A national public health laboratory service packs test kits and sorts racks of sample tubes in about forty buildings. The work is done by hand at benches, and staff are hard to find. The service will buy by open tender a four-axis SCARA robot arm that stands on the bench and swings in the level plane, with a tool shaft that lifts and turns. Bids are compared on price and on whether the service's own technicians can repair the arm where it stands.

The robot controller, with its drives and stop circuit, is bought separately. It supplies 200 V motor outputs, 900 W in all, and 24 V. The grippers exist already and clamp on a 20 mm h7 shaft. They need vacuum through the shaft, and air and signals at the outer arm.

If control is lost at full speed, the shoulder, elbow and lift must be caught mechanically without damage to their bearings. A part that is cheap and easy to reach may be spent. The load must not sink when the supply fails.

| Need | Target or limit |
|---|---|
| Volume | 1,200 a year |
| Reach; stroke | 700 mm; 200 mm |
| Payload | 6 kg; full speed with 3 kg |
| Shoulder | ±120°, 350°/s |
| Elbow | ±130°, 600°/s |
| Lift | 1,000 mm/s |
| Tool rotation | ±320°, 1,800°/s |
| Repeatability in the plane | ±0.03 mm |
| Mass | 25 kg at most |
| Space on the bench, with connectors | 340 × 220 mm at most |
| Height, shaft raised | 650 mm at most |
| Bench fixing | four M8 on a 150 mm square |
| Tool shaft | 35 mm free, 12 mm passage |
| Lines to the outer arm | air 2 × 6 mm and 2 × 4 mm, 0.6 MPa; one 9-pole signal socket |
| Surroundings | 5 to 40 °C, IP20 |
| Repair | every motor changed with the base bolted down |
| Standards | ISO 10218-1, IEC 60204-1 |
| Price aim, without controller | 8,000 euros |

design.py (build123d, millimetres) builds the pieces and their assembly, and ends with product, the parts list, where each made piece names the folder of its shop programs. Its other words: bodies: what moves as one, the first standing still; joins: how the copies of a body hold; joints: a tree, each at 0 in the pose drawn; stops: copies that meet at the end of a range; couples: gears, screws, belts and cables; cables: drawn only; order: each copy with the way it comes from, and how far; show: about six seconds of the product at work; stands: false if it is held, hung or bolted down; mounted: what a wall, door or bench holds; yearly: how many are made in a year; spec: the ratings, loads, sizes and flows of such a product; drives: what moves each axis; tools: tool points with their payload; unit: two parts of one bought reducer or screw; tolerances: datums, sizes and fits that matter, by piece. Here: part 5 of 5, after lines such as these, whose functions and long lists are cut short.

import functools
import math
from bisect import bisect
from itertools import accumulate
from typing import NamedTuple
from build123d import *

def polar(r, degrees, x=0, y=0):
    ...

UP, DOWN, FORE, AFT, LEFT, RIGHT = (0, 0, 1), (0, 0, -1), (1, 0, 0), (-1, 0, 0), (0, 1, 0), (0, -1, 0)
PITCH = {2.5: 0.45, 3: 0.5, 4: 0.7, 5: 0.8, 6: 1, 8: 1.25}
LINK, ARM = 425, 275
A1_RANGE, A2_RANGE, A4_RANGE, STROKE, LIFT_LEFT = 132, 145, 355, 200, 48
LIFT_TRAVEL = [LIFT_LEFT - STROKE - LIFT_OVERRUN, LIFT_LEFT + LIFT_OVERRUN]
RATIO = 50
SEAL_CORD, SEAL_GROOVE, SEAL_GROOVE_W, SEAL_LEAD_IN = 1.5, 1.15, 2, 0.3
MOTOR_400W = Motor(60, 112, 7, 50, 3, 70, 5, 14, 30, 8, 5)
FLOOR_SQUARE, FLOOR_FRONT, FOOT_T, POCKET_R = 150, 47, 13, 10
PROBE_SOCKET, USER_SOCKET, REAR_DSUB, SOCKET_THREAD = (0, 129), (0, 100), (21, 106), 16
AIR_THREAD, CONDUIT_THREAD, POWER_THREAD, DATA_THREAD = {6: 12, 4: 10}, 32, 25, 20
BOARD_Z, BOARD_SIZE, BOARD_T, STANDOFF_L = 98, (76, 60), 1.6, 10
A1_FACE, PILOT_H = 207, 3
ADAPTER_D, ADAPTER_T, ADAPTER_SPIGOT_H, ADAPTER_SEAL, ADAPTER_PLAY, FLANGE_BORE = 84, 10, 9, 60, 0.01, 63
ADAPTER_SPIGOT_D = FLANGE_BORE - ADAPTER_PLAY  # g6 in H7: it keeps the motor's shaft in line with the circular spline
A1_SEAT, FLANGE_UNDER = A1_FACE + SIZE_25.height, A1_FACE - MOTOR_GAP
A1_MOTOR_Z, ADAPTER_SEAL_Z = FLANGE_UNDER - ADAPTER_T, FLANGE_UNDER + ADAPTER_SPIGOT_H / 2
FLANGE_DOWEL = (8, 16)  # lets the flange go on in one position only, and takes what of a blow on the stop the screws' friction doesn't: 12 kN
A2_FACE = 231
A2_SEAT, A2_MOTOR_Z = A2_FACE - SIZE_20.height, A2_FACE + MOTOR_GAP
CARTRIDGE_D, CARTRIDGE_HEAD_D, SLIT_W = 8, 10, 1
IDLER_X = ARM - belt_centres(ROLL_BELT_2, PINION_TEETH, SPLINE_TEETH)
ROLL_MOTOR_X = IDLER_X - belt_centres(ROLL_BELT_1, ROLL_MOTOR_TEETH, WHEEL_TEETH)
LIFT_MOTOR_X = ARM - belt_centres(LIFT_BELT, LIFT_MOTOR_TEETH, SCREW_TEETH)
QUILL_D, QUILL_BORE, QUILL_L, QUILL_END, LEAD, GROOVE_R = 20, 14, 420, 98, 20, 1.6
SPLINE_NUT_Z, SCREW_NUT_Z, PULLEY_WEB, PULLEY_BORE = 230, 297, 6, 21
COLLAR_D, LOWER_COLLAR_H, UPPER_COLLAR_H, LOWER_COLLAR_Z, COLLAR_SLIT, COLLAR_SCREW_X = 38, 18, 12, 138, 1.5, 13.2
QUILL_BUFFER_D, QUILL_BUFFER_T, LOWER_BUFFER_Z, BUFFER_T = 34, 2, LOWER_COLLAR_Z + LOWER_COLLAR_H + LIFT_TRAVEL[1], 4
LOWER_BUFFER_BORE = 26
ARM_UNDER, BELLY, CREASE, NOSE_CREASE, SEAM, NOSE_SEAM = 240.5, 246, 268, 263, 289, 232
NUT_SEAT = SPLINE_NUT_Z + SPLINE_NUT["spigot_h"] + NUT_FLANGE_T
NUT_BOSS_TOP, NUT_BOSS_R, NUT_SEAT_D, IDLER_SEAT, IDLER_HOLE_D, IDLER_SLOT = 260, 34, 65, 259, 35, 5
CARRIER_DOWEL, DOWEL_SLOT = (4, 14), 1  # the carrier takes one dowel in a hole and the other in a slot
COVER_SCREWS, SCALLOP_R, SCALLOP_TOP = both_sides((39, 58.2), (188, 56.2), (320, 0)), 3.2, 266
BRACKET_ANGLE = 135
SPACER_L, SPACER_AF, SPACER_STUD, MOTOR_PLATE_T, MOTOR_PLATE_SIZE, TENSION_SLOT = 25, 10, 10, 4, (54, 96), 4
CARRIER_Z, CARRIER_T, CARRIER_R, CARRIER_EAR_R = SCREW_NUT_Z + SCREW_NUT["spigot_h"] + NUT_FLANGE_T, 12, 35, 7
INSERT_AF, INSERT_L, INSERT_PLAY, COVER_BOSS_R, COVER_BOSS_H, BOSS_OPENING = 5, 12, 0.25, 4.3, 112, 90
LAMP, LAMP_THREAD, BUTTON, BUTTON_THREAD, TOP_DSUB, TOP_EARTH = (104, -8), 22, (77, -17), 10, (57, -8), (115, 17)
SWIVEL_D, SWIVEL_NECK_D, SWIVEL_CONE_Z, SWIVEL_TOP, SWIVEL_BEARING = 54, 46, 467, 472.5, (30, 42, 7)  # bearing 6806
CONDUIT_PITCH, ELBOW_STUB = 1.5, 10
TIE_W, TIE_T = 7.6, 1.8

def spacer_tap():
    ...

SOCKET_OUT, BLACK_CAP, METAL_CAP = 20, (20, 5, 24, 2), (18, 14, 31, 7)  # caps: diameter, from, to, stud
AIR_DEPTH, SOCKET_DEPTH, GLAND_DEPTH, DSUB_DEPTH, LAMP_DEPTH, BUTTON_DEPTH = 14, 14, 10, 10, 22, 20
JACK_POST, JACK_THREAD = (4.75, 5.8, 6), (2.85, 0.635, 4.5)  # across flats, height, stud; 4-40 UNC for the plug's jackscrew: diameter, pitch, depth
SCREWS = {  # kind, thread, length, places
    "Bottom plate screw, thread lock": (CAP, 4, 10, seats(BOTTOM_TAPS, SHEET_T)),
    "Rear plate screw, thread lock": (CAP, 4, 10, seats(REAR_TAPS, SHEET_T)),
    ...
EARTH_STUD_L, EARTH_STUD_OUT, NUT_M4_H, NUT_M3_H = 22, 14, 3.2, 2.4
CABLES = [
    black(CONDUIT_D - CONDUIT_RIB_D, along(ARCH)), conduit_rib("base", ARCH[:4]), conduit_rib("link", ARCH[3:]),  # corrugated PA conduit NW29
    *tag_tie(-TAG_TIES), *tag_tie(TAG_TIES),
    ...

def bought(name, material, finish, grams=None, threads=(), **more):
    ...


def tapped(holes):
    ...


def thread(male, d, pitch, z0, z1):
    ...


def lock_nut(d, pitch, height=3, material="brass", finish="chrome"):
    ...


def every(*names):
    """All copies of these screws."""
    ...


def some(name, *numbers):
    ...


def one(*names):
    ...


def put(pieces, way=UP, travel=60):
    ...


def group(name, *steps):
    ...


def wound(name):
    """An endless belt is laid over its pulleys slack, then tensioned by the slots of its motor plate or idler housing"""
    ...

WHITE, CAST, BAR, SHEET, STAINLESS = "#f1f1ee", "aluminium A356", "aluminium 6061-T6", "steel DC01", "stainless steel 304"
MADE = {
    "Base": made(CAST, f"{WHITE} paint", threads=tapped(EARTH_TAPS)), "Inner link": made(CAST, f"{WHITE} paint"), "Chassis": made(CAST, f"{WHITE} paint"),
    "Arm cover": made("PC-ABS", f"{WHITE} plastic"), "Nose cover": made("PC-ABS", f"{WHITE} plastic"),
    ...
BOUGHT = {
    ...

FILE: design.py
    "Stop pad": bought("polyurethane buffer pad 9 x 13 x 2, 95 Shore A", "TPU", "#c9a23c rubber"), "Upper buffer": bought("polyurethane buffer ring 20 x 34 x 2", "TPU", "#c9a23c rubber"),
    **{name: bought(f"self-adhesive polyurethane buffer ring {bore} x {COLLAR_D} x {BUFFER_T}, 95 Shore A", "TPU", "black rubber")
       for name, bore in (("Lower buffer", LOWER_BUFFER_BORE), ("Neck buffer", PULLEY_BORE))},
    "Quill wire ring": bought("round wire snap ring DIN 7993 A 20", "spring steel", "blackened steel", flexible=True),
    "Window grommet": bought("push-in grommet for a 32.5 mm hole", "rubber EPDM", "black rubber"),
    "Mastering cartridge": bought("gauge cartridge M8 for a mastering probe", "steel", "stainless steel", threads=thread(True, CARTRIDGE_D, PITCH[CARTRIDGE_D], 0, -12)),
    "Conduit gland": bought("straight conduit fitting NW29, M32 x 1.5", "PA6", "black plastic", threads=thread(True, CONDUIT_THREAD, CONDUIT_PITCH, 0, -12)),
    "Bundle tie": bought(f"cable tie {TIE_W} x 200", "PA6", "black plastic"),
    "Conduit tag": bought("tie-on cable marker tag", "PVC", "#e8823c plastic"),
    "Conduit gland nut": lock_nut(CONDUIT_THREAD, CONDUIT_PITCH, 6, "PA6", "black plastic"),
    "Conduit elbow": bought("90 degree conduit fitting NW29, male M32 x 1.5", "PA6", "black plastic", threads=thread(True, CONDUIT_THREAD, CONDUIT_PITCH, 0, -ELBOW_STUB)),
    "Motor cable gland": bought("EMC cable gland M25 x 1.5", "brass", "chrome", 70, thread(True, POWER_THREAD, 1.5, 0, -GLAND_DEPTH)), "Motor gland nut": lock_nut(POWER_THREAD, 1.5, 4),
    "Data cable gland": bought("EMC cable gland M20 x 1.5", "brass", "chrome", 40, thread(True, DATA_THREAD, 1.5, 0, -GLAND_DEPTH)), "Data gland nut": lock_nut(DATA_THREAD, 1.5, 4),
    "Round socket": bought("panel socket M16, 8 poles, 30 V 2 A", "brass", "chrome", 20, thread(True, SOCKET_THREAD, 1, 0, -SOCKET_DEPTH) + thread(True, SOCKET_THREAD, 1, 4, SOCKET_OUT)),
    "Socket nut": lock_nut(SOCKET_THREAD, 1),
    "Black cap": bought("protective screw cap for socket M16", "PA6", "black plastic", threads=thread(False, SOCKET_THREAD, 1, BLACK_CAP[1], SOCKET_OUT)),
    "Metal cap": bought("metal protective screw cap for socket M16", "brass", "chrome", 12, thread(False, SOCKET_THREAD, 1, METAL_CAP[1], SOCKET_OUT)),
    "User socket": bought("D-sub socket, 9 poles, 30 V 1 A", "steel", "zinc steel", 8), "Jack post nut": {"bought": "ISO4032 M3"},

    "Jack post, thread lock": bought("D-sub female screw lock 4-40 UNC with M3 stud", "brass", "chrome", threads=thread(True, 3, PITCH[3], 0, -JACK_POST[2])
                                     + thread(False, *JACK_THREAD[:2], JACK_POST[1], JACK_POST[1] - JACK_THREAD[2])),
    "Large air fitting": bought("bulkhead push-in union for 6 mm tube, M12 x 1", "brass", "chrome", 15, thread(True, AIR_THREAD[6], 1, 0, -AIR_DEPTH)), "Large air nut": lock_nut(AIR_THREAD[6], 1),
    "Small air fitting": bought("bulkhead push-in union for 4 mm tube, M10 x 1", "brass", "chrome", 11, thread(True, AIR_THREAD[4], 1, 0, -AIR_DEPTH)), "Small air nut": lock_nut(AIR_THREAD[4], 1),
    "Large air plug": bought("push-in blanking plug 6 mm", "PP", "white plastic"), "Small air plug": bought("push-in blanking plug 4 mm", "PP", "white plastic"),
    "Lamp": bought("LED dome lamp 24 V 0.5 W amber, M22 x 1", "PC", "#d9b44a plastic", 14, thread(True, LAMP_THREAD, 1, 0, -LAMP_DEPTH)), "Lamp nut": lock_nut(LAMP_THREAD, 1, 4),
    "Brake button": bought("push button switch 24 V 2 A, momentary, changeover contact, M10 x 1", "brass", "chrome", 10, thread(True, BUTTON_THREAD, 1, 0, -BUTTON_DEPTH)), "Button nut": lock_nut(BUTTON_THREAD, 1),
    "Encoder battery": bought("primary encoder backup battery 3.6 V 2.6 Ah, boxed, with protection, lead and keyed plug", "ABS", "dark grey plastic", 30),
    "Motor plug block": bought("terminal block with keyed plugs, 24 poles and an earth bar, 250 V 10 A", "PA6", "grey plastic", 60),
    "Brake terminal block": bought("terminal block with keyed plugs, 6 poles, 24 V 2 A, with a 30 V varistor", "PA6", "grey plastic", 20),
    "Spacer": bought(f"hexagon spacer M5 x {SPACER_L}, male and female, {SPACER_AF} across flats", "steel", "zinc steel", threads=thread(True, 5, PITCH[5], 0, -SPACER_STUD) + tapped(spacer_tap())),
    "Flange dowel": {"bought": "ISO2338 {}x{}".format(*FLANGE_DOWEL)}, "Carrier dowel": {"bought": "ISO2338 {}x{}".format(*CARRIER_DOWEL)},
    "Earth stud": {"bought": f"ROD M4x{EARTH_STUD_L}"}, "Earth nut": {"bought": "ISO4032 M4"}, "Washer M4": {"bought": "ISO7089 M4"}, "Washer M5": {"bought": "ISO7089 M5"},
    "Earth lock washer": bought("serrated lock washer DIN 6798 A 4.3", "spring steel", "zinc steel"),  # its teeth bite through paint; they are left off
    "Flange washer": {"bought": "ISO7089 M6"}, "Floor washer": {"bought": "ISO7089 M8"},  # hardened, 300 HV, on bare spot faces
    "Floor screw": bought("socket head screw M8 x 30, grade 8.8", "steel", "blackened steel"),
    "Clinch nut": {"bought": "CLINCH M4"},  # the hardened kind, which also clinches into stainless sheet
    "Standoff": {"bought": f"STANDOFF M3x{STANDOFF_L}"},
    "Cover insert": bought(f"hexagon spacer M3 x {INSERT_L}, tapped through, {INSERT_AF} across flats", "brass", "brass", threads=thread(False, 3, PITCH[3], 0, INSERT_L)),
    **{name: {"bought": f"{kind} M{d}x{length}"} for name, (kind, d, length, _) in SCREWS.items()},
}
for white_headed in ("Cover top screw, nylon patch", "Nose screw, nylon patch"):
    BOUGHT[white_headed]["finish"] = f"{WHITE} paint"
for bright in ("Rear plate screw, thread lock", "Deck screw, thread lock", "Gland plate screw, thread lock", "Earth bolt", "Top plate screw, thread lock", "Link cover screw, thread lock", "Grease plug, thread lock", "Belly screw, thread lock", "Lug screw", "Cover screw", "Collar key screw, thread lock"):
    BOUGHT[bright]["finish"] = "zinc steel"

ORDER = [
    {"put": one("Base")}, put(one("Notch pin", "Flange dowel")),
    group("A1 reducer", {"put": one("A1 circular spline", "A1 output bearing ring", "A1 flexspline")}, put(one("A1 output O-ring")), put(one("A1 spline O-ring"), DOWN)),
    group("A1 stop", {"put": one("Shoulder stop finger")}, put(one("Stop pad"), LEFT, 20), put(some("Stop pad", 2), RIGHT, 20)),
    group("link", {"put": one("Inner link")}, put(["@A1 reducer"], DOWN, 100), put(every("A1 ring screw"), DOWN, 90), put(one("Motor flange"), DOWN), put(every("A1 spline screw"), DOWN),
          {"put": ["@A1 stop"], "path": [[25, 0, 0], [0, 0, -60]]}, put(every("A1 stop screw, thread lock"), DOWN),
          put(one("Link cover"), DOWN), put(every("Link cover screw, thread lock", "Grease plug, thread lock"), DOWN), put(some("Notch pin", 2)),
          put(one("Mastering lug"), AFT), put(some("Lug screw", 1, 2), AFT), put(one("Mastering cartridge"), UP, 90), put(one("Lug clamp screw"), RIGHT)),
    put(["@link"]), put(some("Flange washer", *range(1, 7)), DOWN, 200), put(every("Flange screw, thread lock"), DOWN, 200), put(some("Earth lock washer", 6), DOWN, 200), put(some("Earth screw", 4), DOWN, 200),
    group("A1 drive", {"put": one("Motor adapter")}, put(one("Adapter O-ring")), put(one("Motor O-ring"), DOWN), put(one("A1 motor", "A1 rotor"), DOWN), put(every("A1 motor screw"), DOWN, 130),
          put(one("A1 wave generator")), put(one("Shaft washer")), put(one("Shaft screw, thread lock"))),
    put(["@A1 drive"], DOWN, 230), put(every("Adapter screw"), DOWN, 210),
    put(one("A2 output O-ring")), put(one("A2 circular spline", "A2 output bearing ring", "A2 flexspline")), put(every("A2 ring screw")), put(one("A2 spline O-ring")),
    group("chassis", {"put": one("Chassis")}, put(some("Carrier dowel", 1, 2)),
          put(some("Mastering lug", 2), AFT), put(some("Lug screw", 3, 4), AFT), put(some("Mastering cartridge", 2)), put(some("Lug clamp screw", 2), RIGHT)),
    put(["@chassis"]), put(every("A2 spline screw"), UP, 80),
    group("A2 stop", {"put": one("Elbow stop finger")}, put(some("Stop pad", 3), LEFT, 30), put(some("Stop pad", 4), RIGHT, 30)),
    put(["@A2 stop"], UP, 80), put(every("A2 stop screw, thread lock")),
    group("A2 drive", {"put": one("A2 motor", "A2 rotor")}, put(one("A2 wave generator"), DOWN), put(some("Shaft washer", 2), DOWN), put(some("Shaft screw, thread lock", 2), DOWN)),
    put(some("Motor O-ring", 2)), put(["@A2 drive"], UP, 100), put(every("A2 motor screw"), UP, 120),
    put(one("Spline nut", "Spline nut bearing ring"), DOWN, 90), put(every("Spline nut screw"), DOWN),
    put(one("Mastering bracket"), DOWN), put(every("Bracket screw"), DOWN, 90),
    put(one("Spline pulley"), DOWN), put(one("Stop sleeve"), DOWN), put(every("Spline pulley screw, thread lock"), DOWN), put(one("Lower buffer"), DOWN),
    # Bearings, pinion and pulley are each pressed on against the shaft's other end; the outer rings slide into the housing, so no force passes the balls.
    group("idler shaft", {"put": one("Idler shaft")}, put(one("Idler bearing inner ring", "Idler bearing outer ring"), DOWN),
          put(one("Idler spacer")), put(some("Idler bearing inner ring", 2) + some("Idler bearing outer ring", 2))),
    group("idler", {"put": one("Idler housing")}, put(["@idler shaft"]), put(one("Idler circlip")), put(some("Key", 1, 2), AFT, 30), put(one("Idler pinion"), DOWN), put(one("Idler pulley"))),
    # The second belt is tensioned first, then the first belt, each with a force gauge and before its screws are tightened.
    put(["@idler"], UP, 90), wound("A4 second belt"), put(some("Washer M4", 1, 2, 3, 4)), put(every("Idler screw")),
    group("A4 drive", {"put": one("Motor plate")}, put(one("A4 motor", "A4 rotor")), put(every("A4 motor screw"), UP, 130), put(one("A4 motor pulley"), DOWN), put(one("Pulley set screw, thread lock"), FORE, 30)),
    put(["@A4 drive"]), wound("A4 first belt"), put(some("Washer M5", 1, 2, 3, 4), UP, 130), put(some("Motor plate screw", 1, 2, 3, 4), UP, 140),
    put(some("Spacer", 1, 2, 3, 4), UP, 100),
    group("A3 drive", {"put": some("Motor plate", 2)}, put(one("A3 motor", "A3 rotor")), put(every("A3 motor screw"), UP, 130), put(one("A3 motor pulley"), DOWN), put(some("Pulley set screw, thread lock", 2), FORE, 30)),
    put(["@A3 drive"], UP, 100),
    group("quill", {"put": one("Quill", "Screw nut", "Screw nut bearing ring")}, put(one("Nut carrier"), UP, 240), put(one("Neck buffer"), UP, 200), put(every("Screw nut screw"), DOWN, 240),
          put(one("Screw pulley"), DOWN, 220), put(every("Screw pulley screw, thread lock"), DOWN, 220)),
    wound("A3 belt"), put(["@quill"], UP, 350), put(every("Carrier screw"), UP, 250), put(some("Washer M5", 5, 6, 7, 8), UP, 130), put(some("Motor plate screw", 5, 6, 7, 8), UP, 170),
    put(some("Earth lock washer", 4, 5)), put(some("Earth screw", 2, 3)),
    group("support", {"put": one("Top plate support")}, put(some("Clinch nut", 9, 10), DOWN, 20),
          put(some("Tie bracket", 2), AFT), put(every("Tie bracket screw, thread lock"), AFT), put(one("Window grommet"), FORE),
          put(one("Brake terminal block"), FORE), put(some("Block screw", 5, 6), FORE)),
    group("swivel", {"put": one("Swivel housing")}, put(one("Swivel bearing inner ring", "Swivel bearing outer ring"), DOWN), put(one("Swivel spindle")), put(one("Swivel retaining ring"), DOWN),
          put(one("Swivel liner"), DOWN)),
    group("top", {"put": one("Top plate")}, put(some("Large air fitting", 3, 4) + some("Small air fitting", 3, 4) + one("Lamp", "Brake button") + some("User socket", 2) + some("Earth lock washer", 8)),
          put(some("Jack post, thread lock", 3, 4) + some("Earth bolt", 2)), put(some("Large air nut", 3, 4) + some("Small air nut", 3, 4) + one("Lamp nut", "Button nut") + some("Earth lock washer", 10), DOWN),
          put(some("Earth nut", 6), DOWN), put(["@support"], DOWN, 20), put(every("Top plate screw, thread lock")), put(["@swivel"]), put(every("Swivel screw"), DOWN, 40)),
    put(["@top"], UP, 250), put(every("Support screw, thread lock"), UP, 220), {"put": some("Bundle tie", 2), "in_place": "tied"},
    group("cover", {"put": one("Arm cover")}, put(some("Cover insert", *range(1, len(COVER_SCREWS) + 1)), DOWN)),
    # The harness is laid, coiled, tied and plugged before the cover closes; the cover's window passes over the elbow and slides along the conduit
    # The elbow is held still with the harness in it, and the spindle is turned up onto it by its flats, so that no line is wound.
    put(["@cover"], UP, 250), put(every("Cover screw"), DOWN, 50), put(every("Cover top screw, nylon patch")), put(one("Conduit elbow")), put(every("Elbow set screw, thread lock"), FORE, 15),
    put(one("Nose cover"), DOWN, 150), put(every("Nose screw, nylon patch"), DOWN), put(some("Mastering cartridge", 3), (*polar(1, BRACKET_ANGLE), 0)),
    put(one("Belly plate"), DOWN), put(every("Belly screw, thread lock"), DOWN),
    put(one("Lower collar"), DOWN, 80), put(one("Collar key screw, thread lock"), LEFT), put(one("Collar screw, thread lock"), RIGHT),
    # The upper collar, still slack, is pushed down past the groove while the wire ring is sprung on, and then drawn up over it
    put(one("Upper buffer")), put(one("Upper collar")), put(one("Quill wire ring"), UP, 20),
    put(some("Collar screw, thread lock", 2), RIGHT),
    group("panel", {"put": one("Board panel")}, put(some("Clinch nut", 8) + some("Standoff", 1, 2, 3, 4), FORE),
          put(one("Motor plug block"), AFT), put(some("Block screw", 3, 4), AFT)),
    group("bottom", {"put": one("Bottom plate")}, put(some("Clinch nut", 5, 6, 7), DOWN), put(["@panel"]), put(every("Panel screw, thread lock"), UP, 140)),
    put(["@bottom"], DOWN, 150), put(every("Bottom plate screw, thread lock"), DOWN),
    put(one("Encoder board", "Encoder battery") + some("Earth lock washer", 3), AFT, 130), put(every("Board screw") + some("Block screw", 1, 2) + one("Earth screw"), AFT, 130),
    group("gland plate", {"put": one("Gland plate")}, put(one("Motor cable gland", "Data cable gland"), AFT), put(one("Motor gland nut", "Data gland nut"), FORE)),
    group("rear plate", {"put": one("Rear plate")}, put(some("Clinch nut", 1, 2, 3, 4), FORE),
          put(one("Conduit gland")), put(one("Tie bracket"), DOWN, 15), put(one("Conduit gland nut"), DOWN, 60),
          put(some("Large air fitting", 1, 2) + some("Small air fitting", 1, 2) + some("Round socket", 1, 2) + one("User socket"), AFT),
          put(some("Large air nut", 1, 2) + some("Small air nut", 1, 2) + some("Socket nut", 1, 2), FORE, 15),
          put(some("Jack post, thread lock", 1, 2), AFT), put(some("Jack post nut", 1, 2), FORE),
          put(["@gland plate"], AFT), put(every("Gland plate screw, thread lock") + some("Earth lock washer", 7), AFT), put(one("Earth bolt"), AFT),
          put(some("Earth lock washer", 9), FORE), put(some("Earth nut", 5), FORE), {"put": one("Bundle tie"), "in_place": "tied"}),
    # The leads are plugged with the rear plate 100 mm off its seat; their service loops fold in as it closes.
    put(["@rear plate"], AFT, 100), put(every("Rear plate screw, thread lock"), AFT), put(every("Deck screw, thread lock")),
    put(some("Earth stud", 1, 2), AFT), put(some("Earth lock washer", 1, 2), AFT), put(some("Earth nut", 1, 2), AFT), put(some("Earth nut", 3, 4), AFT),
    put(some("Large air plug", 1, 2) + some("Small air plug", 1, 2) + one("Black cap", "Metal cap"), AFT), put(some("Large air plug", 3, 4) + some("Small air plug", 3, 4)),
    put(one("Conduit tag"), RIGHT, 30),
    put(some("Floor washer", 1, 2)), put(some("Floor screw", 1, 2)),
]


def hinge(name, carrier, moves, x, z, **more):
    return {"name": name, "type": "hinge", "on": carrier, "moves": moves, "at": [x, 0, z], "axis": list(UP), **more}


def pairs(how, *couples):
    return [[a, b, how] for a, b in couples]


product = {
    "name": "Four-axis SCARA robot arm, 700 mm reach, 6 kg",
    "yearly": 1200,
    "pieces": {**{name: {"folder": name.lower().replace(" ", "_"), **piece} for name, piece in MADE.items()}, **BOUGHT},
    "bodies": {
        "base": one("Base"),
        "A1 rotor": one("A1 rotor", "A1 wave generator", "Shaft washer", "Shaft screw, thread lock"),
        "link": one("Inner link", "Link cover", "A1 output bearing ring", "A1 flexspline", "A1 output O-ring", "Shoulder stop finger", "Mastering lug", "Mastering cartridge", "Lug clamp screw",
                    "A2 output bearing ring", "A2 flexspline", "A2 output O-ring") + some("Notch pin", 2) + some("Stop pad", 1, 2) + some("Lug screw", 1, 2)
        + every("A1 ring screw", "A1 stop screw, thread lock", "Link cover screw, thread lock", "Grease plug, thread lock", "A2 ring screw"),
        "arm": one("Chassis", "Elbow stop finger", "Arm cover", "Nose cover", "Belly plate", "Mastering bracket", "A2 motor", "A2 circular spline", "A2 spline O-ring", "A3 motor", "A4 motor", "Idler housing", "Idler spacer", "Idler circlip",
                   "A4 first belt", "A4 second belt", "A3 belt", "Nut carrier", "Neck buffer", "Spline nut bearing ring", "Screw nut bearing ring", "Window grommet", "Top plate support", "Top plate",
                   "Lamp", "Lamp nut", "Brake button", "Button nut", "Brake terminal block", "Swivel housing", "Swivel bearing outer ring")
        + [f"{name}-2" for name in ("Mastering lug", "Lug clamp screw", "User socket", "Motor O-ring", "Earth bolt", "Tie bracket", "Bundle tie")]
        + [copy for name in ("Motor plate", "Idler bearing outer ring", "Carrier dowel") for copy in some(name, 1, 2)]
        + [copy for size in ("Large", "Small") for part in ("fitting", "nut", "plug") for copy in some(f"{size} air {part}", 3, 4)]
        + some("Mastering cartridge", 2, 3) + some("Lug screw", 3, 4) + some("Washer M4", 1, 2, 3, 4) + some("Clinch nut", 9, 10) + some("Washer M5", *range(1, 9)) + some("Spacer", 1, 2, 3, 4)
        + some("Earth screw", 2, 3) + some("Earth lock washer", 4, 5, 8, 10) + some("Earth nut", 6) + some("Stop pad", 3, 4) + some("Jack post, thread lock", 3, 4) + some("Block screw", 5, 6)
        + some("Cover insert", *range(1, len(COVER_SCREWS) + 1))
        + every("A2 spline screw", "A2 stop screw, thread lock", "A2 motor screw", "Spline nut screw", "Screw nut screw", "Idler screw", "A4 motor screw", "A3 motor screw", "Motor plate screw", "Carrier screw",
                "Support screw, thread lock", "Top plate screw, thread lock", "Swivel screw", "Tie bracket screw, thread lock", "Cover top screw, nylon patch", "Cover screw", "Nose screw, nylon patch", "Belly screw, thread lock", "Bracket screw"),
        "A2 rotor": one("A2 rotor", "A2 wave generator") + some("Shaft washer", 2) + some("Shaft screw, thread lock", 2),
        "spline nut": one("Spline nut", "Spline pulley", "Stop sleeve", "Lower buffer") + every("Spline pulley screw, thread lock"),
        "quill": one("Quill", "Lower collar", "Upper collar", "Upper buffer", "Quill wire ring") + every("Collar screw, thread lock", "Collar key screw, thread lock"),
        "idler": one("Idler shaft", "Idler pulley", "Idler pinion") + some("Idler bearing inner ring", 1, 2) + some("Key", 1, 2),
        "A4 rotor": one("A4 rotor", "A4 motor pulley", "Pulley set screw, thread lock"),
        "screw nut": one("Screw nut", "Screw pulley") + every("Screw pulley screw, thread lock"),
        "A3 rotor": one("A3 rotor", "A3 motor pulley") + some("Pulley set screw, thread lock", 2),
        "swivel": one("Swivel spindle", "Swivel liner", "Swivel retaining ring", "Conduit elbow", "Elbow set screw, thread lock", "Swivel bearing inner ring"),
    },
    "joins": pairs("press", ("Notch pin-1", "Base-1"), ("Notch pin-2", "Inner link-1"), ("Upper buffer-1", "Quill-1"), ("Window grommet-1", "Top plate support-1"),
                   ("Flange dowel-1", "Base-1"), *((f"Carrier dowel-{k}", "Chassis-1") for k in (1, 2)), ("Swivel bearing outer ring-1", "Swivel housing-1"),
                   *((hub, "Idler shaft-1") for hub in some("Idler bearing inner ring", 1, 2) + one("Idler pinion", "Idler pulley")),
                   *((f"Clinch nut-{k + 1}", f"{sheet}-1") for k, sheet in enumerate(4 * ["Rear plate"] + 3 * ["Bottom plate"] + ["Board panel"] + 2 * ["Top plate support"])),
                   *((f"Standoff-{k}", "Board panel-1") for k in range(1, 5)),
                   *((f"{size} air plug-{k}", f"{size} air fitting-{k}") for size in ("Large", "Small") for k in range(1, 5)))  # held by the fitting's collet
    + pairs("clamp", ("Lower collar-1", "Quill-1"), ("Upper collar-1", "Quill-1"), *((f"Mastering lug-{k}", f"Mastering cartridge-{k}") for k in (1, 2)))
    + pairs("glue", ("Lower buffer-1", "Stop sleeve-1"), ("Neck buffer-1", "Nut carrier-1"), *((f"Stop pad-{k + 1}", f"{seat}-1") for k, seat in enumerate(2 * ["Shoulder stop finger"] + 2 * ["Elbow stop finger"])))
    + pairs("glue", *((f"Cover insert-{k + 1}", "Arm cover-1") for k in range(len(COVER_SCREWS))))  # with epoxy, while they are screwed to a jig of the chassis' holes
    + pairs("snap", ("Swivel liner-1", "Swivel spindle-1"))
    + pairs("tie", *((f"Bundle tie-{k}", f"Tie bracket-{k}") for k in (1, 2)))
    + pairs("rests", *((f"Floor screw-{k}", f"Floor washer-{k}") for k in (1, 2)), *((f"Floor washer-{k}", "Base-1") for k in (1, 2))),  # they are screwed into the cell's table
    "joints": [
        hinge("A1", "base", "link", 0, A1_FACE + 24, range=[-A1_RANGE, A1_RANGE]),
        hinge("A2", "link", "arm", LINK, A2_FACE - 20, range=[-A2_RANGE, A2_RANGE]),
        hinge("A4", "arm", "spline nut", LINK + ARM, NUT_SEAT, range=[-A4_RANGE, A4_RANGE]),
        {"name": "A3", "type": "slide", "on": "spline nut", "moves": "quill", "at": [LINK + ARM, 0, NUT_SEAT], "axis": list(UP), "range": LIFT_TRAVEL},  # the controller keeps to the stroke, clear of both buffers
        hinge("A1 rotor", "base", "A1 rotor", 0, A1_MOTOR_Z), hinge("A2 rotor", "arm", "A2 rotor", LINK, A2_MOTOR_Z),
        hinge("screw nut", "arm", "screw nut", LINK + ARM, CARRIER_Z), hinge("A3 rotor", "arm", "A3 rotor", LINK + LIFT_MOTOR_X, CARRIER_Z),
        hinge("idler", "arm", "idler", LINK + IDLER_X, IDLER_SEAT), hinge("A4 rotor", "arm", "A4 rotor", LINK + ROLL_MOTOR_X, SEAM),
        hinge("swivel", "arm", "swivel", LINK, SWIVEL_CONE_Z, range=[-A2_RANGE, A2_RANGE]),
    ],
    "stops": [{"joint": "A3", "at": at, "between": pair} for at, pair in zip(LIFT_TRAVEL, (one("Upper buffer", "Neck buffer"), one("Lower collar", "Lower buffer")))],
    "couples": [
        {"follows": "A1 rotor", "drive": "A1", "ratio": -RATIO, "between": one("A1 wave generator", "A1 flexspline"), "unit": True},
        {"follows": "A2 rotor", "drive": "A2", "ratio": RATIO, "between": one("A2 wave generator", "A2 flexspline"), "unit": True},
        {"follows": "screw nut", "drive": "A3", "ratio": -360 / LEAD, "between": one("Screw nut", "Quill"), "unit": True},  # it also turns with A4, one to one, to keep the height
        {"follows": "A3 rotor", "drive": "screw nut", "between": one("A3 motor pulley", "Screw pulley"), "belt": "A3 belt-1"},
        {"follows": "idler", "drive": "A4", "between": one("Idler pinion", "Spline pulley"), "belt": "A4 second belt-1"},
        {"follows": "A4 rotor", "drive": "idler", "between": one("A4 motor pulley", "Idler pulley"), "belt": "A4 first belt-1"},
        {"follows": "swivel", "drive": "A2", "ratio": -1, "cable": True},  # the conduit's stiffness keeps the elbow roughly in line with the link
    ],
    "drives": [  # rated: the motor's torque through its gearing, less losses; peak: the motor's, or the limit that the controller keeps for the gearing, where that is lower
        {"joint": "A1", "by": one("A1 motor", "A1 rotor"), "rated": 48, "peak": 127, "speed": 420},
        {"joint": "A2", "by": one("A2 motor", "A2 rotor"), "rated": 25, "peak": 56, "speed": 720},
        {"joint": "A3", "by": one("A3 motor", "A3 rotor"), "rated": 190, "peak": 560, "speed": 1100, "brake": True, "with": "A4"},
        {"joint": "A4", "by": one("A4 motor", "A4 rotor"), "rated": 4.3, "peak": 9, "speed": 2000, "brake": True},  # the brake holds 4.8 N m; 6 kg on the screw gives 0.21
    ],
    "tools": [{"on": "Quill-1", "at": [LINK + ARM, 0, QUILL_END], "payload_kg": 6}],  # at most; the speeds hold for the rated 3 kg, and above it the controller slows A1 and A2
    "tolerances": {
        "Motor flange": {"features": [{"at": [FLANGE_BORE / 2, 0, ADAPTER_SEAL_Z], "size": "H7"}]},
        "Motor adapter": {"features": [{"at": [ADAPTER_SPIGOT_D / 2, 0, ADAPTER_SEAL_Z + side * SEAL_GROOVE_W], "size": "h6"} for side in (-1, 1)]
                          + [{"at": [MOTOR_400W.pilot_d / 2, 0, FLANGE_UNDER], "size": "H7"}]},
    },
    "cables": CABLES,
    "order": ORDER,
    "show": [
        {"move": {"A1": 40, "A2": 65, "A3": 30, "A4": 90}, "seconds": 1}, {"move": {"A3": -150}, "seconds": 0.6}, {"move": {"A3": 40}, "seconds": 0.6},
        {"move": {"A1": -45, "A2": -80, "A4": -180}, "seconds": 1.6}, {"move": {"A3": -150}, "seconds": 0.6}, {"move": {"A3": 40}, "seconds": 0.6},
        {"move": {"A1": 0, "A2": 0, "A3": 0, "A4": 0}, "seconds": 1},
    ],
    "stands": False,
    "mounted": one("Base"),  # by four M8 screws; the front pair comes with the cell
    "spec": {"grams": 21000, "ip": 20, "celsius": [5, 40], "volts": 200, "watts": 900, "mates": [["Base-1", f"holes {FLOOR_SQUARE}"]]},
}
